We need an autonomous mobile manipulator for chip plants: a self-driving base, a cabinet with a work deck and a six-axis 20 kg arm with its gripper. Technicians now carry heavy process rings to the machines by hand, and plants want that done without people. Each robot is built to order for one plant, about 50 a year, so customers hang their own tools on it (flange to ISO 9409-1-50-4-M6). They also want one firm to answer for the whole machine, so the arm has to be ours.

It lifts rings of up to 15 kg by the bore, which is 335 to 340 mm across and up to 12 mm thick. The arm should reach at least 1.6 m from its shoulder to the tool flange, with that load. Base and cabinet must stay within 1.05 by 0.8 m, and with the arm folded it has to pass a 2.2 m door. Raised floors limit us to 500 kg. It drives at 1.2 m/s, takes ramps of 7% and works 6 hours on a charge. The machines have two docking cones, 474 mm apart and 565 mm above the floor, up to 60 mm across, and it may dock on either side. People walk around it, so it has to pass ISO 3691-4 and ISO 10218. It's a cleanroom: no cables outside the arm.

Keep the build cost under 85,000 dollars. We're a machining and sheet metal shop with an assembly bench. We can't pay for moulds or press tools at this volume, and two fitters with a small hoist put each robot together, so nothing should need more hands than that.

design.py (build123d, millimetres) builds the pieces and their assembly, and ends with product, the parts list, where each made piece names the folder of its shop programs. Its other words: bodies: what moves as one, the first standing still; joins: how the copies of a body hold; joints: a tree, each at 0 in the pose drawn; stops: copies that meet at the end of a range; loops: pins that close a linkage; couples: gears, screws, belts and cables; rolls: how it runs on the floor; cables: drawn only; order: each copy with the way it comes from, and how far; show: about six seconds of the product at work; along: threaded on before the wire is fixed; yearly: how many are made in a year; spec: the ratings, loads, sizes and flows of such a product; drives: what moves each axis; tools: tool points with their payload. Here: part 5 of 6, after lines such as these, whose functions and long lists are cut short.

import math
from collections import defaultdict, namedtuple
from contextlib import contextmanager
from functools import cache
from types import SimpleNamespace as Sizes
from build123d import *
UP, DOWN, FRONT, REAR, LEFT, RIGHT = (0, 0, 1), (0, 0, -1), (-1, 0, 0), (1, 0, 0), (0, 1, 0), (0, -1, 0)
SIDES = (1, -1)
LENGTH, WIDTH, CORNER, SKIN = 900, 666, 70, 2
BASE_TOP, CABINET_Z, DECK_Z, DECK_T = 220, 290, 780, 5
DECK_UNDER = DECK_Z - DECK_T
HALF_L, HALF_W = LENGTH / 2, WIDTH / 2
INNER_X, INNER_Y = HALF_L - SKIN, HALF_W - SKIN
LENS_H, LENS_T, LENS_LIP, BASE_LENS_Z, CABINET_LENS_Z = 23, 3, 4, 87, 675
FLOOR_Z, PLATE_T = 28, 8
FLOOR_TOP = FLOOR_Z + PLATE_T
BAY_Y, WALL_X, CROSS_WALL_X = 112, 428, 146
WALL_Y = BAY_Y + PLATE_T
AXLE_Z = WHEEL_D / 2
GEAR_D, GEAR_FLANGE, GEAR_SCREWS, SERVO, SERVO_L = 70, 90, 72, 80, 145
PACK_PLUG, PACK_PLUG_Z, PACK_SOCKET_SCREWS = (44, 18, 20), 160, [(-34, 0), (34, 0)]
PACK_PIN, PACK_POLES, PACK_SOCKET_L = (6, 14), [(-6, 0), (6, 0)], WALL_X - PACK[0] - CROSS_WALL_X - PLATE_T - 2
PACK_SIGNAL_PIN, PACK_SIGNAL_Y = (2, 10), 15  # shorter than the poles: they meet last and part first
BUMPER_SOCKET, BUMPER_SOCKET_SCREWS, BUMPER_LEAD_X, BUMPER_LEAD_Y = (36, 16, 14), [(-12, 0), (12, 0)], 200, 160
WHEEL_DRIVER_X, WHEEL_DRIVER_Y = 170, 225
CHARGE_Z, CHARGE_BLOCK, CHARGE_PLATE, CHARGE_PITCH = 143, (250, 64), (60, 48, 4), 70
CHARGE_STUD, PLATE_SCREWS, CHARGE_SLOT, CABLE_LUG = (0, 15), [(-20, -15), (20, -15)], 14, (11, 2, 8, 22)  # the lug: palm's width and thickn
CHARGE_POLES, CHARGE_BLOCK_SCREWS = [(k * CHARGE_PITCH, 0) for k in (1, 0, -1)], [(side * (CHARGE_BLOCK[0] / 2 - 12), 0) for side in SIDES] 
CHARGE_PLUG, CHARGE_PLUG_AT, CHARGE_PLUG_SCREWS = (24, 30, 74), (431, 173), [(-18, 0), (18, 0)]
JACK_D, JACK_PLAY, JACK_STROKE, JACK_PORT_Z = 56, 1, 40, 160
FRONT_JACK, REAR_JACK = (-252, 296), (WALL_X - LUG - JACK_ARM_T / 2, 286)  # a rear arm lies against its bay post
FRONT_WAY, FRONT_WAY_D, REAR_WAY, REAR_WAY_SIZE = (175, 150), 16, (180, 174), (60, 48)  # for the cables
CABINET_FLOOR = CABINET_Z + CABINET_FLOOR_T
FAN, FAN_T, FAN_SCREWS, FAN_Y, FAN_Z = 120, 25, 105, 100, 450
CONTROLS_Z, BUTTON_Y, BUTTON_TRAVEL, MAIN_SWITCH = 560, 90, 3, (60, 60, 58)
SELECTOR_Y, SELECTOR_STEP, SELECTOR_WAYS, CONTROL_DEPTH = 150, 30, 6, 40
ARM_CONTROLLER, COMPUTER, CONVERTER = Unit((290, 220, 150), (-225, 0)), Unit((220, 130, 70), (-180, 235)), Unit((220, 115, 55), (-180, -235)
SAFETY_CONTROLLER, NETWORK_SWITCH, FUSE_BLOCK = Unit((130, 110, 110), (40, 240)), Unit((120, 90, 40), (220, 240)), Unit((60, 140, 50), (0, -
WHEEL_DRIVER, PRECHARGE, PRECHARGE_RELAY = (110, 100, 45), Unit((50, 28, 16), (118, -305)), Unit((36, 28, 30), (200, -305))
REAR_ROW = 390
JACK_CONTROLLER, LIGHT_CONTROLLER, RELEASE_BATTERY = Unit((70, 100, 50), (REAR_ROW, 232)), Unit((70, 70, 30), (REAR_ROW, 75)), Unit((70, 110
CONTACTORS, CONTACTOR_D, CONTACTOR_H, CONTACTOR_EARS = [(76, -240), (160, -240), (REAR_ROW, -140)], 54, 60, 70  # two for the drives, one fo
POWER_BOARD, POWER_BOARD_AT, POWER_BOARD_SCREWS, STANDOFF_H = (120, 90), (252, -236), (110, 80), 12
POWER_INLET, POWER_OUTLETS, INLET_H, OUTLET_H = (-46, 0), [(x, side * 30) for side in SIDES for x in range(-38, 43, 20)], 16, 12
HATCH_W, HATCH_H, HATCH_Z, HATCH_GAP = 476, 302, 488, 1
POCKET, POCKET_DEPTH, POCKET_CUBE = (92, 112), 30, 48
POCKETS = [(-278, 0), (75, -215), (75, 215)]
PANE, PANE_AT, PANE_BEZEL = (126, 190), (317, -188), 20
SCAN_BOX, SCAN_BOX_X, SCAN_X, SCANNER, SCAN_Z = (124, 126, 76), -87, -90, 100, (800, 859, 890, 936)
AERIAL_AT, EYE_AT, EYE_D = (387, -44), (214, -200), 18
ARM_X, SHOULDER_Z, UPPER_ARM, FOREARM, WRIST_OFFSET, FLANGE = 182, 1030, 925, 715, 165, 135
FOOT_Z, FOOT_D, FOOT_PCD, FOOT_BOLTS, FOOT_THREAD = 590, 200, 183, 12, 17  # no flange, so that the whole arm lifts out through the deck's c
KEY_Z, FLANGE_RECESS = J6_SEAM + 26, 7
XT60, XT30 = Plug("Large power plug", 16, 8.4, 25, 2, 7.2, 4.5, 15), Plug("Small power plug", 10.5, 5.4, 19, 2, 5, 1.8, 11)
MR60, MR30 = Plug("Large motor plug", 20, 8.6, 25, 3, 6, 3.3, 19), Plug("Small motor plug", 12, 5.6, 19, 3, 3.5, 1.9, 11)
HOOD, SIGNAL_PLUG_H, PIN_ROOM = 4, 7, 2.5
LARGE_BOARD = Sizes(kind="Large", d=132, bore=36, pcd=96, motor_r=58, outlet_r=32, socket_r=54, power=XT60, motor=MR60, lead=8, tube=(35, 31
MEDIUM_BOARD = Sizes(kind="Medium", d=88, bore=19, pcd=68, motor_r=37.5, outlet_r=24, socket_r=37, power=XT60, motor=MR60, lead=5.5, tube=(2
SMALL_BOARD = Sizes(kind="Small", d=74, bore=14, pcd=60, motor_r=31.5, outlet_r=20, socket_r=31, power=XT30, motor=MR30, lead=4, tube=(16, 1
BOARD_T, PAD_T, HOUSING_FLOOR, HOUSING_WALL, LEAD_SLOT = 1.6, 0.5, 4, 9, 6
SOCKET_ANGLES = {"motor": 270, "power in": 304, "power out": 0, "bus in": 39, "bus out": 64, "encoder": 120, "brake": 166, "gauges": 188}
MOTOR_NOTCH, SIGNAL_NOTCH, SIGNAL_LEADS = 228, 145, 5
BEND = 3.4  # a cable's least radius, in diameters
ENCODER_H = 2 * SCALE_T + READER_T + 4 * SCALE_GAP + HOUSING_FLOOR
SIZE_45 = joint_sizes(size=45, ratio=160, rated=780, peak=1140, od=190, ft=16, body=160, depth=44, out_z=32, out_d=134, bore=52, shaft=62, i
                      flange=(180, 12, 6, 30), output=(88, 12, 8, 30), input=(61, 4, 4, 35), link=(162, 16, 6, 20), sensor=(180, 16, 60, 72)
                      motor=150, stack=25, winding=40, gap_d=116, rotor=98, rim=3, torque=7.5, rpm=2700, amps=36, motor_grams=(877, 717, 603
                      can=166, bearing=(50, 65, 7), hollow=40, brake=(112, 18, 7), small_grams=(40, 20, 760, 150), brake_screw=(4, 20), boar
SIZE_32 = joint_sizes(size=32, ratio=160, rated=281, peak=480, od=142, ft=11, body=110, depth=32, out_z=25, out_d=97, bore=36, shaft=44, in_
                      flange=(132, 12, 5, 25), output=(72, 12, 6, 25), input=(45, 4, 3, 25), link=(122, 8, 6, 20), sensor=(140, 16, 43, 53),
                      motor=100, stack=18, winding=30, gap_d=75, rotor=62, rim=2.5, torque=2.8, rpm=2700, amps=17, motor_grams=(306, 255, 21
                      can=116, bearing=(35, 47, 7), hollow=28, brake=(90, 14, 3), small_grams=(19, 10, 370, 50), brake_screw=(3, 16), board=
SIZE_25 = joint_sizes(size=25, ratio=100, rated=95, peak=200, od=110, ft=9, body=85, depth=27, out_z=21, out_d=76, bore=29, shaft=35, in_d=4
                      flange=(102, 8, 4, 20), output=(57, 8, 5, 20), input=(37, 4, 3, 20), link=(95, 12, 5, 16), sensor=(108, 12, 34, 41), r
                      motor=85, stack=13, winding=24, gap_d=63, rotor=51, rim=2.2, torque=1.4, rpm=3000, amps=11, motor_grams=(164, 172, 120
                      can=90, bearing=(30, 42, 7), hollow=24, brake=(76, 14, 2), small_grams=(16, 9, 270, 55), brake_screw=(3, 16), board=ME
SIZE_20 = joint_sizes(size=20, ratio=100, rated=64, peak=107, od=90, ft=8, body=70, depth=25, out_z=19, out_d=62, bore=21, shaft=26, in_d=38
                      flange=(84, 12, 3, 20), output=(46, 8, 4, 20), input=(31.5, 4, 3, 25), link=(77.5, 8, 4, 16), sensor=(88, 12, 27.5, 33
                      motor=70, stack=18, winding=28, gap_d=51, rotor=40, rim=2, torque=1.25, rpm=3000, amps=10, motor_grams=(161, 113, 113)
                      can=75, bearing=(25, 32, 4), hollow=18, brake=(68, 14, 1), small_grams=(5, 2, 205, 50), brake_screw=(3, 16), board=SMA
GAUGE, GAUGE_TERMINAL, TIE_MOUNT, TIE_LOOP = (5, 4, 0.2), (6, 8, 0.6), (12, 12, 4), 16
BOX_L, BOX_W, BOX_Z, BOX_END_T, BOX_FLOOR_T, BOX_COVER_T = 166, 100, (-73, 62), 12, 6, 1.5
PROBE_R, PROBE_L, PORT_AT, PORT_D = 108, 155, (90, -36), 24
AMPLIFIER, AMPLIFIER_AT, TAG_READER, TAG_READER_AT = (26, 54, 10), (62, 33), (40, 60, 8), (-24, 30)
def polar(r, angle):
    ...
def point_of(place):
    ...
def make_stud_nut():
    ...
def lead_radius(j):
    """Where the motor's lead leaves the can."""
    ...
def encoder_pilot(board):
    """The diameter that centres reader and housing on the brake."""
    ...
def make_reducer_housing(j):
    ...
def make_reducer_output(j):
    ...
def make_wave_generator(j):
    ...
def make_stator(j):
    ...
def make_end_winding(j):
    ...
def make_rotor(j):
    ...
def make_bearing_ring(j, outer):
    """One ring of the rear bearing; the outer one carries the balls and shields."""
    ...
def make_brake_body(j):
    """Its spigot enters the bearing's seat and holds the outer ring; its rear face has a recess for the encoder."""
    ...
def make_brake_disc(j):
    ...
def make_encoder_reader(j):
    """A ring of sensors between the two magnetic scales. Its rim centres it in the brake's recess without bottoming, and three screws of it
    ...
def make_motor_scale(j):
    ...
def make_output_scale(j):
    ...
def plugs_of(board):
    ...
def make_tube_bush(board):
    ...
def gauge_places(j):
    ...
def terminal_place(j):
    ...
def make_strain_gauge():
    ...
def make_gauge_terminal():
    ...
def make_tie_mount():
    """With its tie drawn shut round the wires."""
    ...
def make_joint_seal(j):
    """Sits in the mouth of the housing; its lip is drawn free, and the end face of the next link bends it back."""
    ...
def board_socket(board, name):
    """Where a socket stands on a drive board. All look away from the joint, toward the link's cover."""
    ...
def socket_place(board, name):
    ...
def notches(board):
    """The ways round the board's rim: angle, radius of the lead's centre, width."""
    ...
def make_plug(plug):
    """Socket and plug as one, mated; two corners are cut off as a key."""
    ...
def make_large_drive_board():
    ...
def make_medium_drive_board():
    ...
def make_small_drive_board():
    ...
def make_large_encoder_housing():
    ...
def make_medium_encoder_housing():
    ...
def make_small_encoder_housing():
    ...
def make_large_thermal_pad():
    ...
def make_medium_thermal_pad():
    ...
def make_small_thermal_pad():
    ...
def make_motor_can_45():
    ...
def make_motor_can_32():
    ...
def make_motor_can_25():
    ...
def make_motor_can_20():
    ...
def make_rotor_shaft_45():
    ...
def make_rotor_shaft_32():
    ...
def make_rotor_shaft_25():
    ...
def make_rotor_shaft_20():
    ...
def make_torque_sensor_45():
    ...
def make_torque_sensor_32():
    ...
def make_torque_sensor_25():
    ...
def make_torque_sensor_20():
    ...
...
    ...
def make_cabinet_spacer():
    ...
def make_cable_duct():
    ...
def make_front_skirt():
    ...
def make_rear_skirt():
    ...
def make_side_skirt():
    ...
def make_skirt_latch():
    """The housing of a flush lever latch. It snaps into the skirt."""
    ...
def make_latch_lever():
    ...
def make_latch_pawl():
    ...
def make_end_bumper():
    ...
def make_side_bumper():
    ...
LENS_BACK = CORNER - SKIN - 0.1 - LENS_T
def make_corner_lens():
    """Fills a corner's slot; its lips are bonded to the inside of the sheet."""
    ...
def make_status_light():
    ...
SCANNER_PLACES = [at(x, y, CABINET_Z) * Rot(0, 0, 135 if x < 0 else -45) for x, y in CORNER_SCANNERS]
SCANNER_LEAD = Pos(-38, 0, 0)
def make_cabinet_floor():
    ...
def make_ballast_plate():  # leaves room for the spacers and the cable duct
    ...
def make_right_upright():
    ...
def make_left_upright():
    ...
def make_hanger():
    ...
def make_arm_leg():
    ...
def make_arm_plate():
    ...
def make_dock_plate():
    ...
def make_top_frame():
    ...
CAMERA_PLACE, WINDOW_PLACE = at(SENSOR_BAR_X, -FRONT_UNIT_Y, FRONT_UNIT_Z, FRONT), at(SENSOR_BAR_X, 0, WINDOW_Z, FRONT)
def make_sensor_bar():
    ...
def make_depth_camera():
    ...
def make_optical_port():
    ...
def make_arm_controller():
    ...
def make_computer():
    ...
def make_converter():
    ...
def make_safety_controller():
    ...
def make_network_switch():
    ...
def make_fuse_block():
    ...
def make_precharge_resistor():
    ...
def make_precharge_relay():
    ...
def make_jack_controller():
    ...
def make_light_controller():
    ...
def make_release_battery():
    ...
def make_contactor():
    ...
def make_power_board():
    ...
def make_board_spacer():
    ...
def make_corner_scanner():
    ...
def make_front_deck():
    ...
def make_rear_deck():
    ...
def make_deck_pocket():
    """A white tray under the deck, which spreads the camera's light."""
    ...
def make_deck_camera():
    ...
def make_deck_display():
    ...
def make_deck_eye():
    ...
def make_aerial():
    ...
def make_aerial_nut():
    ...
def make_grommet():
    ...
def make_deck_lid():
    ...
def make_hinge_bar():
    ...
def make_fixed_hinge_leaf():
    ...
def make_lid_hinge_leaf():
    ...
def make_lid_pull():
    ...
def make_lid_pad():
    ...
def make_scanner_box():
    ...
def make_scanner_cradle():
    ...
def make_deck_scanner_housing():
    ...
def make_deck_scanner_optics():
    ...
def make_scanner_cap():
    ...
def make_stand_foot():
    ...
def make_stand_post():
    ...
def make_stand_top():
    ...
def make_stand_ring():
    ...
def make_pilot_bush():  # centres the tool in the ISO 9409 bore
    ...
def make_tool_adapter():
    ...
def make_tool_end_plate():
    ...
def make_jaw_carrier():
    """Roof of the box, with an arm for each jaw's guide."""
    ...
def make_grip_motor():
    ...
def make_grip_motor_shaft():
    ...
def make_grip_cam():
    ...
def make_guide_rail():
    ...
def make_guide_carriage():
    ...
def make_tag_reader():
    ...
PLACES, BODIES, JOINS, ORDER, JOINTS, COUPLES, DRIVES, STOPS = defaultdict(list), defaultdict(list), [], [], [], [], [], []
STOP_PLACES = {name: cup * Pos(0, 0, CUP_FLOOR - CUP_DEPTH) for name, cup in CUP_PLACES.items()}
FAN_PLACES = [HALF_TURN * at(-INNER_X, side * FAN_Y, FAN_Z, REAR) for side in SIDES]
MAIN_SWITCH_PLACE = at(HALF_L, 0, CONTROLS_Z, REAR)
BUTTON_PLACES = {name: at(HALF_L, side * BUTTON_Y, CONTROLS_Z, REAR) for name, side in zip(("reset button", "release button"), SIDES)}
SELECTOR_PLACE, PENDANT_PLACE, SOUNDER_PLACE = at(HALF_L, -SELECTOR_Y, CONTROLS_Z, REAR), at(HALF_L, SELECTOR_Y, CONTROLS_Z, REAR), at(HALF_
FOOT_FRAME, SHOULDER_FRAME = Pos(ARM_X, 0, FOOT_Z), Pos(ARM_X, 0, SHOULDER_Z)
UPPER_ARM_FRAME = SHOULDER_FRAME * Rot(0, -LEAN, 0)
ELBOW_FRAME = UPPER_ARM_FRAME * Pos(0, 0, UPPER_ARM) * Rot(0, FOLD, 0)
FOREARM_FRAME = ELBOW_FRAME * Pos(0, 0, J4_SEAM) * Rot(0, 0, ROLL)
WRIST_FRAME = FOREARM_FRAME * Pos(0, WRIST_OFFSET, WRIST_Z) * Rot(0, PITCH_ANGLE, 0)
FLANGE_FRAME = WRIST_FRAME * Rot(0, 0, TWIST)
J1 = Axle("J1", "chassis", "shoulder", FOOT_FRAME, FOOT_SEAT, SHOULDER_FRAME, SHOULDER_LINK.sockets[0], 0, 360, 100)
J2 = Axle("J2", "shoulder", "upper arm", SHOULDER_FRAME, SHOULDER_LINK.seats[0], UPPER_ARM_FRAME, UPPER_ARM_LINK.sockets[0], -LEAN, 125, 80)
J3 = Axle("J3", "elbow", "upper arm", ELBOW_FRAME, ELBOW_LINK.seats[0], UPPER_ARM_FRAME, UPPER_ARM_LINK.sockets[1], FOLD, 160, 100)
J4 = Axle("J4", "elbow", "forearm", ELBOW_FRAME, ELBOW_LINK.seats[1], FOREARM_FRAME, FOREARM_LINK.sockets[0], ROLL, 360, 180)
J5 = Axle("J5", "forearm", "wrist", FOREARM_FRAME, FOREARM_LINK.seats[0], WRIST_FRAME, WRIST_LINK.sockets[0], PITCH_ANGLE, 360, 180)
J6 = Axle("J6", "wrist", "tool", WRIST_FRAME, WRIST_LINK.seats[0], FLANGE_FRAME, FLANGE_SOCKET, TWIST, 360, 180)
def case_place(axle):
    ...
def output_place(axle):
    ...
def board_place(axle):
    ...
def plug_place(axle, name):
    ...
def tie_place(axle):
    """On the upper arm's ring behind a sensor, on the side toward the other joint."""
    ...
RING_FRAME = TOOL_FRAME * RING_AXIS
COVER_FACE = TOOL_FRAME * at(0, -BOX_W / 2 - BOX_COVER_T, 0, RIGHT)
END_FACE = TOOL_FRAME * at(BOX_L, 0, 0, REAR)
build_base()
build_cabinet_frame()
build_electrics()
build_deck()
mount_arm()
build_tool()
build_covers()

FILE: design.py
# ---------------------------------------------------------------- Cables

CABLES = []
RED, DARK, ORANGE, GREEN, YELLOW, GREY = "red rubber", "black rubber", "orange rubber", "green rubber", "yellow rubber", "grey rubber"


def cable(d, finish, *corners):
    """Straight runs between corners, bent round each. A name among the corners says which body carries those that follow."""
    body, points, through = "chassis", [], []
    for corner in corners:
        if isinstance(corner, str):
            body = corner
        else:
            points.append((body, Vector(corner)))
    ways = [(b - a).normalized() for (_, a), (_, b) in zip(points, points[1:])]
    for (body, point), before, after in zip(points, [ways[0], *ways], [*ways, ways[-1]]):
        run = BEND * d * math.tan(math.radians(before.get_angle(after)) / 2)
        for spot, way in ((point - before * run, before), (point + after * run, after)) if run > 0.5 else ((point, after),):
            if not through or math.dist(through[-1][1], spot) > 0.5:
                through.append([body, [round(v, 2) + 0 for v in spot], [round(v, 4) + 0 for v in way]])
    CABLES.append({"d": d, "finish": finish, "through": through})


def spots(frame, *points):
    return [(frame * Pos(*point)).position for point in points]


def level(z, *points):
    return [(point[0], point[1], z) for point in points]


def over(z, start, *rest):
    """From a point straight up or down to a level, along it, and straight to the last point."""
    return [start, *level(z, start, *rest), rest[-1]]


def port(unit, dx, dy=0):
    return unit.at[0] + dx, unit.at[1] + dy, CABINET_FLOOR + unit.size[2]


def outlet(k):
    x, y = POWER_INLET if k is None else POWER_OUTLETS[k]
    return POWER_BOARD_AT[0] + x, POWER_BOARD_AT[1] + y, CABINET_FLOOR + STANDOFF_H + BOARD_T + (INLET_H if k is None else OUTLET_H)


def stud(k, side, dy=0):
    return CONTACTORS[k][0] + 13 * side, CONTACTORS[k][1] + dy, CABINET_FLOOR + CONTACTOR_H + (0 if dy else 10)


def twin(*corners):
    """A red and a black wire side by side, from an upright socket."""
    for pole, colour in zip(SIDES, (RED, DARK)):
        first, *between, last = [Vector(corner) for corner in corners]
        upright = abs(last.Z - between[-1].Z) > 1
        cable(1.6, colour, first + Vector(pole, pole, 0), *[corner + Vector(pole, pole, pole) for corner in between], last + (Vector(pole, pole, 0) if upright else Vector(0, 0, pole)))


PLUS_BAR, MINUS_BAR, CHARGE_LANE = 50, 64, 165


def wire_packs():
    """The drawers are one piece, half a turn apart, and their leads turn with them: a pack's first pole is plus, on the right at the front and on the left at the rear."""
    back = -CROSS_WALL_X - PLATE_T
    for k, end in enumerate(BOTH_ENDS):
        for (y, _), colour, x, bar in zip(PACK_POLES, (RED, DARK), (-15, -5), (PLUS_BAR, MINUS_BAR)):
            contact, line = spots(end, *level(PACK_PLUG_Z, (back, y), (x, y)))
            cable(8, colour, contact, *over(404, tuple(line), port(FUSE_BLOCK, line.X, bar)))
        pins, line = spots(end, *level(PACK_PLUG_Z, (back, PACK_SIGNAL_Y), (-14, PACK_SIGNAL_Y)))
        cable(4, GREEN, pins, *over(422 + 5 * k, tuple(line), port(COMPUTER, 80 + 20 * k, -55)))


def wire_charger():
    """From each plate's lug down between door and skirt to the plug, and from there past the jack's arm and up the duct."""
    gap, lug_end, plug_top = WALL_X + PLATE_T + 6, CHARGE_Z + CHARGE_STUD[1] - CABLE_LUG[3], FLOOR_TOP + CHARGE_PLUG[2]
    leads = ((6, RED, 8, 412, [(377, -60), stud(2, -1)]), (3, YELLOW, 0, 446, [port(SAFETY_CONTROLLER, -18, -20)]), (6, DARK, -6, 416, [(24, -100), port(FUSE_BLOCK, 24, MINUS_BAR)]))
    for k, ((y, _), (d, colour, x, high, onward)) in enumerate(zip(CHARGE_POLES, leads)):
        lug, low, line = (HALF_L - CABLE_LUG[2] / 2 - 0.5, y, lug_end), 98 - 7 * k, (x, 15)
        cable(d, colour, lug, *level(low, (gap, y), (gap, CHARGE_PLUG_AT[1] - CHARGE_PLUG[0] / 2)))
        top, upper, lower = (CHARGE_PLUG_AT[0] + 8 - 8 * k, CHARGE_LANE, plug_top), 194 - 6 * k, 164 - 6 * k
        cable(d, colour, top, *level(upper, top, (280, CHARGE_LANE)), *level(lower, (200, CHARGE_LANE), (50, CHARGE_LANE), (50, line[1]), line), *level(high, line, *onward), onward[-1])
    cable(6, RED, *over(428, stud(2, 1), (stud(2, 1)[0], port(FUSE_BLOCK, 0, PLUS_BAR + 4)[1]), port(FUSE_BLOCK, 25, PLUS_BAR + 4)))


def wire_jacks():
    for k, (x, y) in enumerate(JACKS.values()):
        side, source = math.copysign(1, y), port(JACK_CONTROLLER, 12 * k - 18, -30)
        line = (-20, 26 * side) if x < 0 else (2, 32 * side)
        past = level(175, line, (-44, 180 * side), (-130, 180 * side)) if x < 0 else [*level(176, line, (2, 130 * side)), *level(200, (2, 184 * side), (340, 184 * side))]
        cable(6, ORANGE, source, *level(376 + 7 * k, source, (341, 170), (341, 96), line), *past, *level(JACK_PORT_Z, (past[-1][0], y), (x - math.copysign(JACK_D / 2, x), y)))
    cable(6, ORANGE, *over(446, port(FUSE_BLOCK, -20, -44), (345, -284), (345, 160), port(JACK_CONTROLLER, -18, 30)))
    cable(4, RED, *over(421, outlet(1), (234, 186), port(JACK_CONTROLLER, -26, 0)))
    cable(4, GREEN, *over(490, port(COMPUTER, 70, 50), (310, 287), port(JACK_CONTROLLER, 0, 36)))
    cable(4, YELLOW, *over(434, port(SAFETY_CONTROLLER, 54, 20), (120, 250), port(JACK_CONTROLLER, -4, 18)))


def front_way(side, z):
    """Through a front jack's arm."""
    return level(FRONT_WAY[1] + z, *[(FRONT_JACK[0] + dx, side * FRONT_WAY[0]) for dx in (40, -150)])


def wire_lights():
    for k, corner in enumerate(CORNERS):
        strip, ahead = spots(corner, (*polar(LENS_BACK - 3, 45), 0), (*polar(LENS_BACK - 18, 45), 0))
        u, v, source = math.copysign(1, strip.X), math.copysign(1, strip.Y), port(LIGHT_CONTROLLER, 12 * k - 18, -24)
        line = (-14, 23 * v) if u > 0 else (-21, 17 * v)
        past = level(184, line, (line[0], 200 * v), (strip.X, 200 * v)) if u > 0 else [*level(181, line, (-36, 168 * v), (-120, 168 * v)), *front_way(v, 3)]
        cable(4, GREY, source, *level(352 + 5 * k, source, line), *past, (strip.X, strip.Y, past[-1][2]), (strip.X, strip.Y, BASE_LENS_Z + 6))
        source = port(LIGHT_CONTROLLER, 12 * k - 18, 6 + 18 * v)
        cable(4, GREY, source, *level(500 + 5 * k, source, (source[0], 250 * v), *([(-380, 250 * v)] if u < 0 else []), tuple(ahead)), *level(CABINET_LENS_Z, tuple(ahead), tuple(strip)))
    back, source = point_of(SOUNDER_PLACE * Pos(0, 0, -CONTROL_DEPTH)), port(LIGHT_CONTROLLER, -28, 0)
    cable(3, GREY, source, *level(back[2], source, (source[0], back[1])), back)
    cable(4, RED, *over(416, outlet(0), (214, 85), port(LIGHT_CONTROLLER, -28, 10)))
    cable(4, GREEN, *over(370, port(JACK_CONTROLLER, 28, -10), port(LIGHT_CONTROLLER, 28, 24)))
    cable(3, YELLOW, *over(440, port(SAFETY_CONTROLLER, 36, -20), (130, 190), (250, 90), port(LIGHT_CONTROLLER, -8, 10)))


def wire_release():
    """The release battery is charged from the fuse block and shares its minus; its plus goes through the button and the selector to J1's bus plug."""
    cable(4, ORANGE, *over(454, port(FUSE_BLOCK, -6, -62), (120, -302), (356, -272), port(RELEASE_BATTERY, -18, -30)))
    button, source = BUTTON_PLACES["release button"], port(RELEASE_BATTERY, -6, -20)
    back, behind = spots(button, *[(0, -6, -CONTROL_DEPTH - z) for z in (0, 26)])
    cable(3, RED, source, *level(back.Z - 40, source, tuple(behind)), behind, back)
    cable(3, RED, *spots(button, *[(-6, 0, -CONTROL_DEPTH - z) for z in (0, 16)]), *spots(SELECTOR_PLACE, *[(6, 0, -CONTROL_DEPTH - z) for z in (16, 0)]))
    back, behind = spots(SELECTOR_PLACE, *[(0, 0, -CONTROL_DEPTH - z) for z in (0, 56)])
    socket = spots(board_place(J1) * socket_place(LARGE_BOARD, "bus in"), (4.5, 0, BOARD_T + SIGNAL_PLUG_H))[0]
    cable(4, GREY, back, behind, *level(546, (behind.X, -90), tuple(socket)), socket)


def wire_base():
    driver_top, motor_top = FLOOR_TOP + WHEEL_DRIVER[2], AXLE_Z + SERVO / 2
    for side in SIDES:
        driver = lambda dx, dy: (WHEEL_DRIVER_X + dx, side * (WHEEL_DRIVER_Y + dy), driver_top)
        fuse, line = port(FUSE_BLOCK, 22, -12 * side), (25, 16 * side)
        cable(9, ORANGE, fuse, *level(450 + 6 * side, fuse, line), *level(178, line, (40, 180 * side), driver(42, -30)), driver(42, -30))
        for d, colour, source, high, line, low, dy in ((4, GREEN, port(COMPUTER, 90, 10 * side), 470, (8, 24 * side), 170, -8),  # bus
                                                       (6, YELLOW, port(SAFETY_CONTROLLER, -27 + 9 * side, 40), 560, (-8, 28 * side), 182, 12),  # safe torque off, brake and speed
                                                       (4, RED, Vector(outlet(9)) + Vector(2 * side, 0, 0), 530, (19, 26 * side), 186, 32)):  # logic
            source, past = tuple(source), [(245, -200), (245, -60), (120, -60)] if dy > 30 else []
            cable(d, colour, source, *level(high + 4 * side, source, *past, line), *level(low, line, (line[0], (194 + dy) * side), driver(42, dy)), driver(42, dy))
        cable(8, ORANGE, *over(164, driver(-42, -30), (26, 180 * side), (26, 80 * side, motor_top))[:3], f"{'left' if side > 0 else 'right'} rocker", *level(164, (26, 80 * side)), (26, 80 * side, motor_top))
        cable(5, GREEN, *over(156, driver(-42, -10), (0, 200 * side), (0, 40 * side, motor_top))[:3], f"{'left' if side > 0 else 'right'} rocker", *level(156, (0, 40 * side)), (0, 40 * side, motor_top))
    for k, socket in enumerate(BUMPER_SOCKETS):  # each safety edge has a lead of its own, with a loop to lay its skirt aside
        end, (l, w, h) = BOTH_ENDS[k // 2], BUMPER_SOCKET
        edge = (BUMPER_LEAD_X, -HALF_W) if k % 2 else (-HALF_L, BUMPER_LEAD_Y)
        inside, top = ((edge[0], 11 - INNER_Y) if k % 2 else (11 - INNER_X, edge[1])), spots(socket, (0, 0, h + 20))[0]
        cable(2.5, YELLOW, *spots(end, *level(BUMPER_LEAD_Z, edge, inside), (*inside, 170)), (top.X, top.Y, 170), top)
        foot, line = spots(socket, *[(0, y, h / 2) for y in (w / 2, w / 2 + 12)]), point_of(end * Pos(-28, -5 if k % 2 else 5))
        source, beside = port(SAFETY_CONTROLLER, 18 * k - 36, -40), (line[0], math.copysign(WALL_Y + 54 + 4 * (k % 2), foot[1].Y))
        past = [(foot[1].X, beside[1], 186)] if k else [(-120, beside[1], 186), *front_way(1, -3)]
        cable(2.5, YELLOW, source, *level(430 + 3 * k, source, (10, 170), line), *level(186, line, beside), *past, (foot[1].X, foot[1].Y, past[-1][2]), *foot[::-1])


def wire_cabinet():
    cable(8, RED, *over(402, port(FUSE_BLOCK, 6, 0), stud(0, -1)))
    cable(8, RED, *over(402, stud(0, 1), stud(1, -1)))
    cable(8, RED, *over(420, stud(1, 1), port(FUSE_BLOCK, 6, -40)))
    for side in SIDES:
        terminal, behind = spots(MAIN_SWITCH_PLACE, *[(14 * side, 0, z) for z in (-SKIN - MAIN_SWITCH[2], -SKIN - MAIN_SWITCH[2] - 36)])
        source, y = port(FUSE_BLOCK, -8 * side - 14, 38), -66 + 12 * side
        cable(8, RED, source, *level(470 - 12 * side, source, (source[0], y), (behind.X, y), tuple(behind)), behind, terminal)
    for start, end in ((stud(1, -1), port(PRECHARGE, -4)), (port(PRECHARGE, 4), port(PRECHARGE_RELAY, -4)), (port(PRECHARGE_RELAY, 4), stud(1, 1))):
        cable(3, RED, *over(max(start[2], end[2]) + 14, start, end))
    cable(3, YELLOW, *over(525, port(SAFETY_CONTROLLER, 36, -40), (140, 180), (140, -200), port(PRECHARGE_RELAY, 12, 8)))
    cable(3, YELLOW, *over(430, port(SAFETY_CONTROLLER, 54, -40), (170, 180), (170, -80), (REAR_ROW, -96), stud(2, 0, 19)))
    for d, colour, source, z in ((5, YELLOW, port(SAFETY_CONTROLLER, 0, 40), 4), (5, GREEN, port(NETWORK_SWITCH, 54, 0), -4)):
        back, behind = spots(PENDANT_PLACE, *[(0, z, -CONTROL_DEPTH - depth) for depth in (0, 40)])
        cable(d, colour, source, *level(back.Z, source, (behind.X, 225), tuple(behind)), back)
    for k, button in enumerate(BUTTON_PLACES.values()):
        back, behind = spots(button, *[(0, 0, -CONTROL_DEPTH - z) for z in (0, 34)])
        source = port(SAFETY_CONTROLLER, 18 + 18 * k, 40)
        cable(4, YELLOW, source, *level(back.Z - 30 - 6 * k, source, (behind.X, 215), tuple(behind)), behind, back)
    cable(10, ORANGE, *over(496, port(FUSE_BLOCK, -20, 20), port(ARM_CONTROLLER, 120, -80)))
    cable(6, ORANGE, *over(385, port(FUSE_BLOCK, -20, -20), port(CONVERTER, 90, -25)))
    cable(6, RED, *over(436, port(CONVERTER, 90, -45), outlet(None)))
    for k, unit, dx in ((2, COMPUTER, 70), (3, SAFETY_CONTROLLER, 36), (4, NETWORK_SWITCH, 36)):
        cable(4, RED, *over(440 + 7 * k, outlet(k), (200 + 6 * k, -180), (200 + 6 * k, 195), port(unit, dx, 20)))
    for side, fan in zip(SIDES, FAN_PLACES):
        face, ahead = spots(fan, (0, -FAN / 2 + 2, FAN_T), (0, -FAN / 2 + 2, FAN_T + 20))
        source = (outlet(7)[0] + 2 * side, *outlet(7)[1:])
        twin(source, *level(face.Z, source, (380, -230), tuple(ahead)), face)
    screen = (24 - INNER_X, -100, HATCH_Z + 40)
    cable(4, RED, outlet(5), *level(screen[2], outlet(5), (-360, -200), (-390, screen[1])), screen)
    cable(5, GREY, port(COMPUTER, -90, -30), *level(screen[2], port(COMPUTER, -90, -30), (-390, -screen[1])), (screen[0], -screen[1], screen[2]))
    display = (PANE_AT[0], PANE_AT[1] - 50, DECK_UNDER - 16)
    cable(4, RED, *over(520, outlet(6), display))
    cable(4, GREY, *over(625, port(COMPUTER, 70, -20), (20, -130), (PANE_AT[0] - 20, PANE_AT[1], display[2])))
    cable(5, GREEN, *over(430, port(COMPUTER, 90, 45), port(NETWORK_SWITCH, -36, 35)))
    cable(5, GREEN, *over(484, port(NETWORK_SWITCH, -36, -25), (10, 195), port(ARM_CONTROLLER, 120, 80)))
    cable(4, YELLOW, *over(476, port(SAFETY_CONTROLLER, -54, -20), port(ARM_CONTROLLER, 100, 80)))
    cable(4, RED, *over(512, outlet(9), (250, -200), (250, -80), port(ARM_CONTROLLER, 100, -80)))
    cable(5, GREEN, *over(456, port(SAFETY_CONTROLLER, 54, 40), port(NETWORK_SWITCH, -18, 35)))
    cable(4, DARK, *over(640, port(NETWORK_SWITCH, 36, -10), (*AERIAL_AT, DECK_Z - 16)))
    cable(3, GREY, *over(640, port(COMPUTER, 70, -40), (40, -170), (EYE_AT[0] - 2, EYE_AT[1], DECK_Z - 24)))
    cable(3, RED, *over(610, outlet(8), (EYE_AT[0] + 2, EYE_AT[1], DECK_Z - 24)))
    for k, (x, y) in enumerate(POCKETS):
        cable(5, GREEN, *over(660 + 10 * k, port(NETWORK_SWITCH, 18 * k - 18), *([(40, 150)] if y <= 0 else []), (x, y, DECK_UNDER - POCKET_DEPTH)))
    for k, (unit, d) in enumerate(((CAMERA_PLACE, 5), (WINDOW_PLACE, 4))):
        for colour, size, source, x, past in ((GREEN, d, port(COMPUTER, -70, 20 * k), 3.5, []), (RED, 3, (outlet(8)[0] + 3 - 6 * k, *outlet(8)[1:]), -3.5, [(-200, -180)])):
            back, behind = spots(unit, (x, 0, 0), (x, 0, -60))
            cable(size, colour, source, *level(back.Z, source, *past, tuple(behind)), back)
    for k in range(2):
        cable(3, YELLOW, *over(510 + 5 * k, port(SAFETY_CONTROLLER, 54, 20 * k - 20), (150 + 6 * k, 200), (150 + 6 * k, -200), stud(k, 0, 19)))
    for k, scanner in enumerate(SCANNER_PLACES):
        past = [(190, 200), (190, -200)] if k else []
        cable(6, YELLOW, *over(540 + 10 * k, port(SAFETY_CONTROLLER, 36 * k - 18, 20), *past, point_of(scanner * SCANNER_LEAD * Pos(0, 3.5))))
        cable(5, GREEN, *over(533 + 10 * k, port(NETWORK_SWITCH, 18 * k, 35), *past[1:], point_of(scanner * SCANNER_LEAD * Pos(0, -3.5))))
    cable(6, YELLOW, *over(600, port(SAFETY_CONTROLLER, -36), (SCAN_X, 3.5, SCAN_Z[0])))
    cable(5, GREEN, *over(612, port(NETWORK_SWITCH, 0, -25), (0, 190), (SCAN_X, -3.5, SCAN_Z[0])))
    for place, x, past in zip(STOP_PLACES.values(), (-54, 0), ((-40, 150), (300, 200))):
        for side in SIDES:  # two channels
            contact, behind = spots(place, (0, 10 * side, -47), (0, 10 * side, -80))
            source = port(SAFETY_CONTROLLER, x, 10 + 10 * side)
            cable(3, YELLOW, source, *level(contact.Z, source, past, tuple(behind)), contact)


# Single cores of the arm's supply by their section in mm2, the bus cable, which loses a brake release wire at each joint, the gauges' lead, and the height of its coil
CORE_D, BUS_D, GAUGE_LEAD_D, COIL_H = {6: 4.6, 2.5: 3.6, 1.5: 2.9}, (4, 3.5, 3), 1.6, 15

def pair(d, across, *corners):
    """A red and a black core side by side; across is the way from one to the other where they start."""
    points = [Vector(corner) for corner in corners if not isinstance(corner, str)]
    ways = [(b - a).normalized() for a, b in zip(points, points[1:])]
    side, shifts = (Vector(across) - ways[0] * ways[0].dot(Vector(across))).normalized(), []
    for before, after in zip([ways[0], *ways], [*ways, ways[-1]]):
        shifts.append(side - before * (side.dot(after) / (1 + before.dot(after))))
        side -= (before + after) * (side.dot(after) / (1 + before.dot(after)))
    for pole, colour in zip(SIDES, (RED, DARK)):
        moved = (point + shift * (pole * (d / 2 + 0.05)) for point, shift in zip(points, shifts))
        cable(d, colour, *[corner if isinstance(corner, str) else next(moved) for corner in corners])


def hood(axle, name):
    """Where the wires enter a plug's hood, in its board's frame."""
    board = axle.seat.j.board
    return *board_socket(board, name), BOARD_T + plugs_of(board)[name].height - HOOD


def signal(axle, name, d, rise=0):
    """A cable's end in a small socket, and its first corner, in its board's frame."""
    x, y = board_socket(axle.seat.j.board, name)
    return [(x, y, BOARD_T + SIGNAL_PLUG_H), (x, y, BOARD_T + SIGNAL_PLUG_H + BEND * d + rise)]


def lane(axle, name, d):
    """The cores lie across the tube on the side of their plug, the bus and the gauges' lead opposite."""
    r, angle = axle.seat.j.board.tube[1] / 2, SOCKET_ANGLES["power in" if axle is J3 else "power out"]
    return polar(r / 3, angle) if name.startswith("power") else polar(r - d / 2 - 0.5, angle + (130 if name.startswith("bus") else 200))


def through_tube(axle, name, d, beyond):
    """From a socket over to the tube, through it, and so far beyond the sensor: the corners on the case, and those on the output."""
    j, (x, y) = axle.seat.j, lane(axle, name, d)
    start, length = [hood(axle, name)] if name.startswith("power") else signal(axle, name, d), j.sensor_top - j.board_z
    return spots(board_place(axle), *start, (x, y, start[-1][2])), spots(board_place(axle), (x, y, -length), (x, y, -length - beyond))


def leave(axle, name, d, beyond):
    inner, outer = through_tube(axle, name, d, beyond)
    return [axle.case, *inner, axle.output, *outer]


def pins_of(axle, name):
    return Plane(plug_place(axle, name)).x_dir


def wire_joint(axle):
    j, board, case, out = axle.seat.j, board_place(axle), case_place(axle), output_place(axle)
    (_, motor_r, _), (_, signal_r, _), top = *notches(j.board), hood(axle, "motor")
    cable(j.board.lead, ORANGE, axle.case, *spots(case, *[(*polar(r, -MOTOR_NOTCH), z) for r, z in ((lead_radius(j), j.stack_end - j.overhang), (lead_radius(j), j.can_end - 4), (motor_r, j.brake_end - 8))]),
          *spots(board, (*polar(motor_r, MOTOR_NOTCH), top[2]), top))
    for name, colour, start, side in (("brake", DARK, [(j.brake[0] / 2 - 2, -ENCODER_H - PAD_T), (j.brake[0] / 2 - 2, 3 - ENCODER_H), (signal_r, -5)], 1),
                                      ("encoder", GREY, [(encoder_pilot(j.board) / 2, j.board_z - j.reader_z - 3), (signal_r, j.board_z - j.reader_z - 3)], -1)):
        end, corner = signal(axle, name, 2)
        rising = spots(board * Rot(0, 0, SIGNAL_NOTCH), *[(r, 1.1 * side, z) for r, z in (*start, (signal_r, corner[2]))])
        cable(2 if side < 0 else 1.6, colour, axle.case, *rising, *spots(board, corner, end))
    terminal, wire = terminal_place(j), 0.6
    r, z = -terminal.position.X, j.sensor_top + wire
    for k, gauge in enumerate(gauge_places(j)):
        round_hub = [polar(r, angle) for angle in range(90 * k, 180, 45 if k < 2 else -45)]
        cable(wire, RED, axle.output, *spots(out, *level(z, tuple(gauge.position), *round_hub, (-r, 0))))
    inner, outer = through_tube(axle, "gauges", GAUGE_LEAD_D, COIL_H)
    x, y, _ = spots(out.inverse(), outer[-1])[0]
    sixths = 6 + round(1 - math.degrees(math.atan2(y, x)) / 60) % 6
    coil = [(*polar(r + 2, 180 - 60 * k), j.sensor_top + COIL_H - (sixths - k)) for k in range(sixths, 0, -1)]  # a loose coil takes up the joint's twist
    cable(GAUGE_LEAD_D, GREY, axle.case, *inner, axle.output, *outer, *spots(out, *coil, (-r, 0, z)))


def tool_lead(dx, dy, z):
    """A cable's end on the gripper driver, and its first corner."""
    return spots(COVER_FACE, *[(AMPLIFIER_AT[0] + dx, AMPLIFIER_AT[1] + dy, depth) for depth in (0, z)])


def wire_arm():
    for axle in (J1, J2, J3, J4, J5, J6):
        wire_joint(axle)
    for kind, side in (("power", -1), ("bus", 1)):
        into, out, power = f"{kind} in", f"{kind} out", kind == "power"
        heavy, middle, light = CORE_D.values() if power else BUS_D

        def run(d, across, *corners):
            pair(d, across, *corners) if power else cable(d, GREEN, *corners)

        def socket(axle, name):
            """The last corners on the way into a socket."""
            d = heavy if axle in (J1, J2) else light if axle is J6 else middle
            return spots(board_place(axle), *([hood(axle, name)] if power else signal(axle, name, d)[::-1]))

        def toward(axle, name, frame, z):
            """From this height in the link along the board to a socket."""
            x, y, top = spots(frame.inverse(), socket(axle, name)[0])[0]
            aside = -axle.seat.j.board.d / 6
            return [*spots(frame, *([(x, y, z)] if power else [(aside, y, z), (aside, y, top)])), *socket(axle, name)]

        source, end = port(ARM_CONTROLLER, 120, 20 * side), socket(J1, into)
        under = [*spots(FOOT_FRAME, (-10, 0, end[0].Z - FOOT_Z)), *end] if power else end[-1:]
        run(heavy, LEFT, source, *level(515 + 10 * side, source, tuple(under[0])), *under)
        run(heavy, pins_of(J1, "power out"), *leave(J1, out, heavy, 40), *toward(J2, into, SHOULDER_FRAME, -95))
        inner, outer = through_tube(J3, into, heavy, 50)
        ties = [spots(tie_place(axle), *[(x, 0, TIE_MOUNT[2] + TIE_LOOP / 2 + 3 * side) for x in ends]) for axle, ends in ((J2, (20, -20)), (J3, (20, -20)))]
        run(heavy, pins_of(J2, "power out"), *leave(J2, out, heavy, 50), *ties[0], *spots(UPPER_ARM_FRAME, (20 * side, 175, 200), (20 * side, 175, 740)), *ties[1], *outer[::-1], "elbow", *inner[::-1])
        start, end = socket(J3, out)[::-1], socket(J4, into)
        (x, y, z), (_, _, high) = spots(ELBOW_FRAME.inverse(), start[-1], end[0])
        run(middle, pins_of(J3, "power out"), "elbow", *start, *spots(ELBOW_FRAME, *([(42, y, z), (42, y, high), (42, 10, high)] if power else [(x, y, high)])), *end)
        run(middle, pins_of(J4, "power out"), *leave(J4, out, middle, 50), *spots(FOREARM_FRAME, (25 * side, 15, 220)), *toward(J5, into, FOREARM_FRAME, 420))
        end = socket(J6, into)
        run(light, pins_of(J5, "power out"), *leave(J5, out, light, 17), *spots(WRIST_FRAME, (4 * side, -41, spots(WRIST_FRAME.inverse(), end[0])[0].Z)), *end)
        run(light, pins_of(J6, "power out"), *leave(J6, out, light, 75), *tool_lead(-5, 4 * side, -40)[::-1])
    cable(3, ORANGE, "tool", *tool_lead(6, -2, -BOX_W / 2 - BOX_COVER_T), *spots(RING_FRAME, (-18, 0, AMPLIFIER_AT[1] - 2)))
    cable(2, GREY, "tool", *tool_lead(6, 3, -24), *spots(END_FACE, (*TAG_READER_AT, -40), (*TAG_READER_AT, 0)))
    cable(3, GREEN, "tool", *tool_lead(1, -7, -44), *spots(COVER_FACE, (*PORT_AT, -44), (*PORT_AT, -26)))
    cable(1.6, GREY, "tool", *tool_lead(1, 7, -34), *spots(FLANGE_FRAME, (-8, 0, FLANGE + 30), (-8, 0, KEY_Z), (-FLANGE_SOCKET.rim / 2, 0, KEY_Z)))


wire_packs()
wire_charger()
wire_base()
wire_jacks()
wire_lights()
wire_cabinet()
wire_release()
wire_arm()


def taught(*angles):
    return {f"J{k}": angle for k, angle in enumerate(angles, 1)}


if __name__ == "__main__":
    assembly = Compound(children=[
        *[place * make_chassis_floor() for place in PLACES["Chassis floor"]],  # Chassis floor
        *[place * make_chassis_wall() for place in PLACES["Chassis wall"]],  # Chassis wall
        *[place * make_cross_wall() for place in PLACES["Cross wall"]],  # Cross wall
        *[place * make_skirt_lug() for place in PLACES["Skirt lug"]],  # Skirt lug
        *[place * make_cross_shaft() for place in PLACES["Cross shaft"]],  # Cross shaft
        *[place * make_stop_pin() for place in PLACES["Stop pin"]],  # Stop pin
        *[place * make_chassis_post() for place in PLACES["Chassis post"]],  # Chassis post
        *[place * make_outrigger() for place in PLACES["Outrigger"]],  # Outrigger
        *[place * make_castor_pad() for place in PLACES["Castor pad"]],  # Castor pad
        *[place * make_front_jack_arm() for place in PLACES["Front jack arm"]],  # Front jack arm
        *[place * make_rear_jack_arm() for place in PLACES["Rear jack arm"]],  # Rear jack arm
        *[place * make_bay_post() for place in PLACES["Bay post"]],  # Bay post
        *[place * make_rocker() for place in PLACES["Rocker"]],  # Rocker
        *[place * make_flanged_bush() for place in PLACES["Flanged bush"]],  # Flanged bush
        *[place * make_wheel_gear_motor() for place in PLACES["Wheel gear motor"]],  # Wheel gear motor
        *[place * make_wheel_hub() for place in PLACES["Wheel hub"]],  # Wheel hub
        *[place * make_shaft_cap() for place in PLACES["Shaft cap"]],  # Shaft cap
        *[place * make_drive_wheel() for place in PLACES["Drive wheel"]],  # Drive wheel
        *[place * make_castor_head() for place in PLACES["Castor head"]],  # Castor head
        *[place * make_castor_fork() for place in PLACES["Castor fork"]],  # Castor fork
        *[place * make_castor_wheel() for place in PLACES["Castor wheel"]],  # Castor wheel
        *[place * make_jack_case() for place in PLACES["Jack case"]],  # Jack case
        *[place * make_jack_ram() for place in PLACES["Jack ram"]],  # Jack ram
        *[place * make_charge_plug() for place in PLACES["Charge plug"]],  # Charge plug
        *[place * make_latch_bracket() for place in PLACES["Latch bracket"]],  # Latch bracket
        *[place * make_bumper_socket() for place in PLACES["Bumper socket"]],  # Bumper socket
        *[place * make_pack_socket() for place in PLACES["Pack socket"]],  # Pack socket
        *[place * make_pack_contact() for place in PLACES["Pack contact"]],  # Pack contact
        *[place * make_pack_signal_pin() for place in PLACES["Pack signal pin"]],  # Pack signal pin
        *[place * make_battery_pack() for place in PLACES["Battery pack"]],  # Battery pack
        *[place * make_bay_door() for place in PLACES["Bay door"]],  # Bay door
        *[place * make_charging_block() for place in PLACES["Charging block"]],  # Charging block
        *[place * make_charging_plate() for place in PLACES["Charging plate"]],  # Charging plate
        *[place * make_cable_lug() for place in PLACES["Cable lug"]],  # Cable lug
        *[place * make_stud_nut() for place in PLACES["Stud nut"]],  # Stud nut
        *[place * make_wheel_driver() for place in PLACES["Wheel driver"]],  # Wheel driver
        *[place * make_front_skirt() for place in PLACES["Front skirt"]],  # Front skirt
        *[place * make_corner_lens() for place in PLACES["Corner lens"]],  # Corner lens
        *[place * make_status_light() for place in PLACES["Status light"]],  # Status light
        *[place * make_end_bumper() for place in PLACES["End bumper"]],  # End bumper
        *[place * make_skirt_latch() for place in PLACES["Skirt latch"]],  # Skirt latch
        *[place * make_side_skirt() for place in PLACES["Side skirt"]],  # Side skirt
        *[place * make_side_bumper() for place in PLACES["Side bumper"]],  # Side bumper
        *[place * make_latch_lever() for place in PLACES["Latch lever"]],  # Latch lever
        *[place * make_latch_pawl() for place in PLACES["Latch pawl"]],  # Latch pawl
        *[place * make_rear_skirt() for place in PLACES["Rear skirt"]],  # Rear skirt
        *[place * make_chassis_top() for place in PLACES["Chassis top"]],  # Chassis top
        *[place * make_base_lid() for place in PLACES["Base lid"]],  # Base lid
        *[place * make_cabinet_spacer() for place in PLACES["Cabinet spacer"]],  # Cabinet spacer
        *[place * make_cable_duct() for place in PLACES["Cable duct"]],  # Cable duct
        *[place * make_cabinet_floor() for place in PLACES["Cabinet floor"]],  # Cabinet floor
        *[place * make_ballast_plate() for place in PLACES["Ballast plate"]],  # Ballast plate
        *[place * make_arm_leg() for place in PLACES["Arm leg"]],  # Arm leg
        *[place * make_arm_plate() for place in PLACES["Arm plate"]],  # Arm plate
        *[place * make_right_upright() for place in PLACES["Right upright"]],  # Right upright
        *[place * make_left_upright() for place in PLACES["Left upright"]],  # Left upright
        *[place * make_dock_plate() for place in PLACES["Dock plate"]],  # Dock plate
        *[place * make_top_frame() for place in PLACES["Top frame"]],  # Top frame
        *[place * make_hanger() for place in PLACES["Hanger"]],  # Hanger
        *[place * make_sensor_bar() for place in PLACES["Sensor bar"]],  # Sensor bar
        *[place * make_corner_scanner() for place in PLACES["Corner scanner"]],  # Corner scanner
        *[place * make_contactor() for place in PLACES["Contactor"]],  # Contactor
        *[place * make_arm_controller() for place in PLACES["Arm controller"]],  # Arm controller
        *[place * make_computer() for place in PLACES["Computer"]],  # Computer
        *[place * make_converter() for place in PLACES["Converter"]],  # Converter
        *[place * make_safety_controller() for place in PLACES["Safety controller"]],  # Safety controller
        *[place * make_network_switch() for place in PLACES["Network switch"]],  # Network switch
        *[place * make_fuse_block() for place in PLACES["Fuse block"]],  # Fuse block
        *[place * make_precharge_resistor() for place in PLACES["Precharge resistor"]],  # Precharge resistor
        *[place * make_precharge_relay() for place in PLACES["Precharge relay"]],  # Precharge relay
        *[place * make_jack_controller() for place in PLACES["Jack controller"]],  # Jack controller
        *[place * make_light_controller() for place in PLACES["Light controller"]],  # Light controller
        *[place * make_release_battery() for place in PLACES["Release battery"]],  # Release battery
        *[place * make_board_spacer() for place in PLACES["Board spacer"]],  # Board spacer
        *[place * make_power_board() for place in PLACES["Power board"]],  # Power board
        *[place * make_depth_camera() for place in PLACES["Depth camera"]],  # Depth camera
        *[place * make_optical_port() for place in PLACES["Optical port"]],  # Optical port
        *[place * make_arm_foot() for place in PLACES["Arm foot"]],  # Arm foot
        *[place * make_wave_generator(SIZE_45) for place in PLACES["Wave generator 45"]],  # Wave generator 45
        *[place * make_reducer_output(SIZE_45) for place in PLACES["Reducer output 45"]],  # Reducer output 45
        *[place * make_reducer_housing(SIZE_45) for place in PLACES["Reducer housing 45"]],  # Reducer housing 45
        *[place * make_rotor_shaft_45() for place in PLACES["Rotor shaft 45"]],  # Rotor shaft 45
        *[place * make_rotor(SIZE_45) for place in PLACES["Rotor 45"]],  # Rotor 45
        *[place * make_motor_can_45() for place in PLACES["Motor can 45"]],  # Motor can 45
        *[place * make_stator(SIZE_45) for place in PLACES["Stator 45"]],  # Stator 45
        *[place * make_end_winding(SIZE_45) for place in PLACES["End winding 45"]],  # End winding 45
        *[place * make_bearing_ring(SIZE_45, outer=True) for place in PLACES["Outer ring 45"]],  # Outer ring 45
        *[place * make_bearing_ring(SIZE_45, outer=False) for place in PLACES["Inner ring 45"]],  # Inner ring 45
        *[place * make_brake_body(SIZE_45) for place in PLACES["Brake body 45"]],  # Brake body 45
        *[place * make_brake_disc(SIZE_45) for place in PLACES["Brake disc 45"]],  # Brake disc 45
        *[place * make_cable_tube_45() for place in PLACES["Cable tube 45"]],  # Cable tube 45
        *[place * make_motor_scale(SIZE_45) for place in PLACES["Motor scale 45"]],  # Motor scale 45
        *[place * make_encoder_reader(SIZE_45) for place in PLACES["Encoder reader 45"]],  # Encoder reader 45
        *[place * make_output_scale(SIZE_45) for place in PLACES["Output scale 45"]],  # Output scale 45
        *[place * make_large_encoder_housing() for place in PLACES["Large encoder housing"]],  # Large encoder housing
        *[place * make_tube_bush(LARGE_BOARD) for place in PLACES["Large tube bush"]],  # Large tube bush
        *[place * make_large_thermal_pad() for place in PLACES["Large thermal pad"]],  # Large thermal pad
        *[place * make_large_drive_board() for place in PLACES["Large drive board"]],  # Large drive board
        *[place * make_plug(MR60) for place in PLACES["Large motor plug"]],  # Large motor plug
        *[place * make_plug(XT60) for place in PLACES["Large power plug"]],  # Large power plug
        *[place * make_joint_seal(SIZE_45) for place in PLACES["Joint seal 45"]],  # Joint seal 45
        *[place * make_front_deck() for place in PLACES["Front deck"]],  # Front deck
        *[place * make_deck_pocket() for place in PLACES["Deck pocket"]],  # Deck pocket
        *[place * make_deck_camera() for place in PLACES["Deck camera"]],  # Deck camera
        *[place * make_rear_deck() for place in PLACES["Rear deck"]],  # Rear deck
        *[place * make_deck_display() for place in PLACES["Deck display"]],  # Deck display
        *[place * make_deck_eye() for place in PLACES["Deck eye"]],  # Deck eye
        *[place * make_deck_collar() for place in PLACES["Deck collar"]],  # Deck collar
        *[place * make_aerial() for place in PLACES["Aerial"]],  # Aerial
        *[place * make_aerial_nut() for place in PLACES["Aerial nut"]],  # Aerial nut
        *[place * make_lid_pad() for place in PLACES["Lid pad"]],  # Lid pad
        *[place * make_hinge_bar() for place in PLACES["Hinge bar"]],  # Hinge bar
        *[place * make_deck_lid() for place in PLACES["Deck lid"]],  # Deck lid
        *[place * make_lid_pull() for place in PLACES["Lid pull"]],  # Lid pull
        *[place * make_fixed_hinge_leaf() for place in PLACES["Fixed hinge leaf"]],  # Fixed hinge leaf
        *[place * make_lid_hinge_leaf() for place in PLACES["Lid hinge leaf"]],  # Lid hinge leaf
        *[place * make_grommet() for place in PLACES["Grommet"]],  # Grommet
        *[place * make_scanner_box() for place in PLACES["Scanner box"]],  # Scanner box
        *[place * make_scanner_cradle() for place in PLACES["Scanner cradle"]],  # Scanner cradle
        *[place * make_deck_scanner_housing() for place in PLACES["Deck scanner housing"]],  # Deck scanner housing
        *[place * make_deck_scanner_optics() for place in PLACES["Deck scanner optics"]],  # Deck scanner optics
        *[place * make_scanner_cap() for place in PLACES["Scanner cap"]],  # Scanner cap
        *[place * make_stand_foot() for place in PLACES["Stand foot"]],  # Stand foot
        *[place * make_stand_post() for place in PLACES["Stand post"]],  # Stand post
        *[place * make_stand_top() for place in PLACES["Stand top"]],  # Stand top
        *[place * make_stand_ring() for place in PLACES["Stand ring"]],  # Stand ring
        *[place * make_shoulder() for place in PLACES["Shoulder"]],  # Shoulder
        *[place * make_torque_sensor_45() for place in PLACES["Torque sensor 45"]],  # Torque sensor 45
        *[place * make_strain_gauge() for place in PLACES["Strain gauge"]],  # Strain gauge
        *[place * make_gauge_terminal() for place in PLACES["Gauge terminal"]],  # Gauge terminal
        *[place * make_upper_arm() for place in PLACES["Upper arm"]],  # Upper arm
        *[place * make_tie_mount() for place in PLACES["Tie mount"]],  # Tie mount
        *[place * make_torque_sensor_32() for place in PLACES["Torque sensor 32"]],  # Torque sensor 32
        *[place * make_tube_bush(MEDIUM_BOARD) for place in PLACES["Medium tube bush"]],  # Medium tube bush
        *[place * make_elbow() for place in PLACES["Elbow"]],  # Elbow
        *[place * make_wave_generator(SIZE_32) for place in PLACES["Wave generator 32"]],  # Wave generator 32
        *[place * make_reducer_output(SIZE_32) for place in PLACES["Reducer output 32"]],  # Reducer output 32
        *[place * make_reducer_housing(SIZE_32) for place in PLACES["Reducer housing 32"]],  # Reducer housing 32
        *[place * make_rotor_shaft_32() for place in PLACES["Rotor shaft 32"]],  # Rotor shaft 32
        *[place * make_rotor(SIZE_32) for place in PLACES["Rotor 32"]],  # Rotor 32
        *[place * make_motor_can_32() for place in PLACES["Motor can 32"]],  # Motor can 32
        *[place * make_stator(SIZE_32) for place in PLACES["Stator 32"]],  # Stator 32
        *[place * make_end_winding(SIZE_32) for place in PLACES["End winding 32"]],  # End winding 32
        *[place * make_bearing_ring(SIZE_32, outer=True) for place in PLACES["Outer ring 32"]],  # Outer ring 32
        *[place * make_bearing_ring(SIZE_32, outer=False) for place in PLACES["Inner ring 32"]],  # Inner ring 32
        *[place * make_brake_body(SIZE_32) for place in PLACES["Brake body 32"]],  # Brake body 32
        *[place * make_brake_disc(SIZE_32) for place in PLACES["Brake disc 32"]],  # Brake disc 32
        *[place * make_cable_tube_32() for place in PLACES["Cable tube 32"]],  # Cable tube 32
        *[place * make_motor_scale(SIZE_32) for place in PLACES["Motor scale 32"]],  # Motor scale 32
        *[place * make_encoder_reader(SIZE_32) for place in PLACES["Encoder reader 32"]],  # Encoder reader 32
        *[place * make_output_scale(SIZE_32) for place in PLACES["Output scale 32"]],  # Output scale 32
        *[place * make_medium_encoder_housing() for place in PLACES["Medium encoder housing"]],  # Medium encoder housing
        *[place * make_medium_thermal_pad() for place in PLACES["Medium thermal pad"]],  # Medium thermal pad
        *[place * make_medium_drive_board() for place in PLACES["Medium drive board"]],  # Medium drive board
        *[place * make_joint_seal(SIZE_32) for place in PLACES["Joint seal 32"]],  # Joint seal 32
        *[place * make_wave_generator(SIZE_25) for place in PLACES["Wave generator 25"]],  # Wave generator 25
        *[place * make_reducer_output(SIZE_25) for place in PLACES["Reducer output 25"]],  # Reducer output 25
        *[place * make_reducer_housing(SIZE_25) for place in PLACES["Reducer housing 25"]],  # Reducer housing 25
        *[place * make_rotor_shaft_25() for place in PLACES["Rotor shaft 25"]],  # Rotor shaft 25
        *[place * make_rotor(SIZE_25) for place in PLACES["Rotor 25"]],  # Rotor 25
        *[place * make_motor_can_25() for place in PLACES["Motor can 25"]],  # Motor can 25
        *[place * make_stator(SIZE_25) for place in PLACES["Stator 25"]],  # Stator 25
        *[place * make_end_winding(SIZE_25) for place in PLACES["End winding 25"]],  # End winding 25
        *[place * make_bearing_ring(SIZE_25, outer=True) for place in PLACES["Outer ring 25"]],  # Outer ring 25
        *[place * make_bearing_ring(SIZE_25, outer=False) for place in PLACES["Inner ring 25"]],  # Inner ring 25
        *[place * make_brake_body(SIZE_25) for place in PLACES["Brake body 25"]],  # Brake body 25
        *[place * make_brake_disc(SIZE_25) for place in PLACES["Brake disc 25"]],  # Brake disc 25
        *[place * make_cable_tube_25() for place in PLACES["Cable tube 25"]],  # Cable tube 25
        *[place * make_motor_scale(SIZE_25) for place in PLACES["Motor scale 25"]],  # Motor scale 25
        *[place * make_encoder_reader(SIZE_25) for place in PLACES["Encoder reader 25"]],  # Encoder reader 25
        *[place * make_output_scale(SIZE_25) for place in PLACES["Output scale 25"]],  # Output scale 25
        *[place * make_joint_seal(SIZE_25) for place in PLACES["Joint seal 25"]],  # Joint seal 25
        *[place * make_forearm() for place in PLACES["Forearm"]],  # Forearm
        *[place * make_torque_sensor_25() for place in PLACES["Torque sensor 25"]],  # Torque sensor 25
        *[place * make_wave_generator(SIZE_20) for place in PLACES["Wave generator 20"]],  # Wave generator 20
        *[place * make_reducer_output(SIZE_20) for place in PLACES["Reducer output 20"]],  # Reducer output 20
        *[place * make_reducer_housing(SIZE_20) for place in PLACES["Reducer housing 20"]],  # Reducer housing 20
        *[place * make_rotor_shaft_20() for place in PLACES["Rotor shaft 20"]],  # Rotor shaft 20
        *[place * make_rotor(SIZE_20) for place in PLACES["Rotor 20"]],  # Rotor 20
        *[place * make_motor_can_20() for place in PLACES["Motor can 20"]],  # Motor can 20
        *[place * make_stator(SIZE_20) for place in PLACES["Stator 20"]],  # Stator 20
        *[place * make_end_winding(SIZE_20) for place in PLACES["End winding 20"]],  # End winding 20
        *[place * make_bearing_ring(SIZE_20, outer=True) for place in PLACES["Outer ring 20"]],  # Outer ring 20
        *[place * make_bearing_ring(SIZE_20, outer=False) for place in PLACES["Inner ring 20"]],  # Inner ring 20
        *[place * make_brake_body(SIZE_20) for place in PLACES["Brake body 20"]],  # Brake body 20
        *[place * make_brake_disc(SIZE_20) for place in PLACES["Brake disc 20"]],  # Brake disc 20
        *[place * make_cable_tube_20() for place in PLACES["Cable tube 20"]],  # Cable tube 20
        *[place * make_motor_scale(SIZE_20) for place in PLACES["Motor scale 20"]],  # Motor scale 20
        *[place * make_encoder_reader(SIZE_20) for place in PLACES["Encoder reader 20"]],  # Encoder reader 20
        *[place * make_output_scale(SIZE_20) for place in PLACES["Output scale 20"]],  # Output scale 20
        *[place * make_small_encoder_housing() for place in PLACES["Small encoder housing"]],  # Small encoder housing
        *[place * make_tube_bush(SMALL_BOARD) for place in PLACES["Small tube bush"]],  # Small tube bush
        *[place * make_small_thermal_pad() for place in PLACES["Small thermal pad"]],  # Small thermal pad
        *[place * make_small_drive_board() for place in PLACES["Small drive board"]],  # Small drive board
        *[place * make_plug(MR30) for place in PLACES["Small motor plug"]],  # Small motor plug
        *[place * make_plug(XT30) for place in PLACES["Small power plug"]],  # Small power plug
        *[place * make_joint_seal(SIZE_20) for place in PLACES["Joint seal 20"]],  # Joint seal 20
        *[place * make_wrist() for place in PLACES["Wrist"]],  # Wrist
        *[place * make_torque_sensor_20() for place in PLACES["Torque sensor 20"]],  # Torque sensor 20
        *[place * make_tool_flange() for place in PLACES["Tool flange"]],  # Tool flange
        *[place * make_guiding_keypad() for place in PLACES["Guiding keypad"]],  # Guiding keypad
        *[place * make_forearm_band() for place in PLACES["Forearm band"]],  # Forearm band
        *[place * make_wrist_band() for place in PLACES["Wrist band"]],  # Wrist band
        *[place * make_wrist_handle() for place in PLACES["Wrist handle"]],  # Wrist handle
        *[place * make_threaded_insert() for place in PLACES["Threaded insert"]],  # Threaded insert
        *[place * make_shoulder_cover() for place in PLACES["Shoulder cover"]],  # Shoulder cover

        *[place * make_lower_arm_cover() for place in PLACES["Lower arm cover"]],  # Lower arm cover
        *[place * make_upper_arm_cover() for place in PLACES["Upper arm cover"]],  # Upper arm cover
        *[place * make_elbow_cover() for place in PLACES["Elbow cover"]],  # Elbow cover
        *[place * make_forearm_cover() for place in PLACES["Forearm cover"]],  # Forearm cover
        *[place * make_tool_adapter() for place in PLACES["Tool adapter"]],  # Tool adapter
        *[place * make_pilot_bush() for place in PLACES["Pilot bush"]],  # Pilot bush
        *[place * make_jaw_carrier() for place in PLACES["Jaw carrier"]],  # Jaw carrier
        *[place * make_grip_motor() for place in PLACES["Grip motor"]],  # Grip motor
        *[place * make_grip_motor_shaft() for place in PLACES["Grip motor shaft"]],  # Grip motor shaft
        *[place * make_tool_end_plate() for place in PLACES["Tool end plate"]],  # Tool end plate
        *[place * make_tag_reader() for place in PLACES["Tag reader"]],  # Tag reader
        *[place * make_grip_cam() for place in PLACES["Grip cam"]],  # Grip cam
        *[place * make_guide_rail() for place in PLACES["Guide rail"]],  # Guide rail
        *[place * make_guide_carriage() for place in PLACES["Guide carriage"]],  # Guide carriage
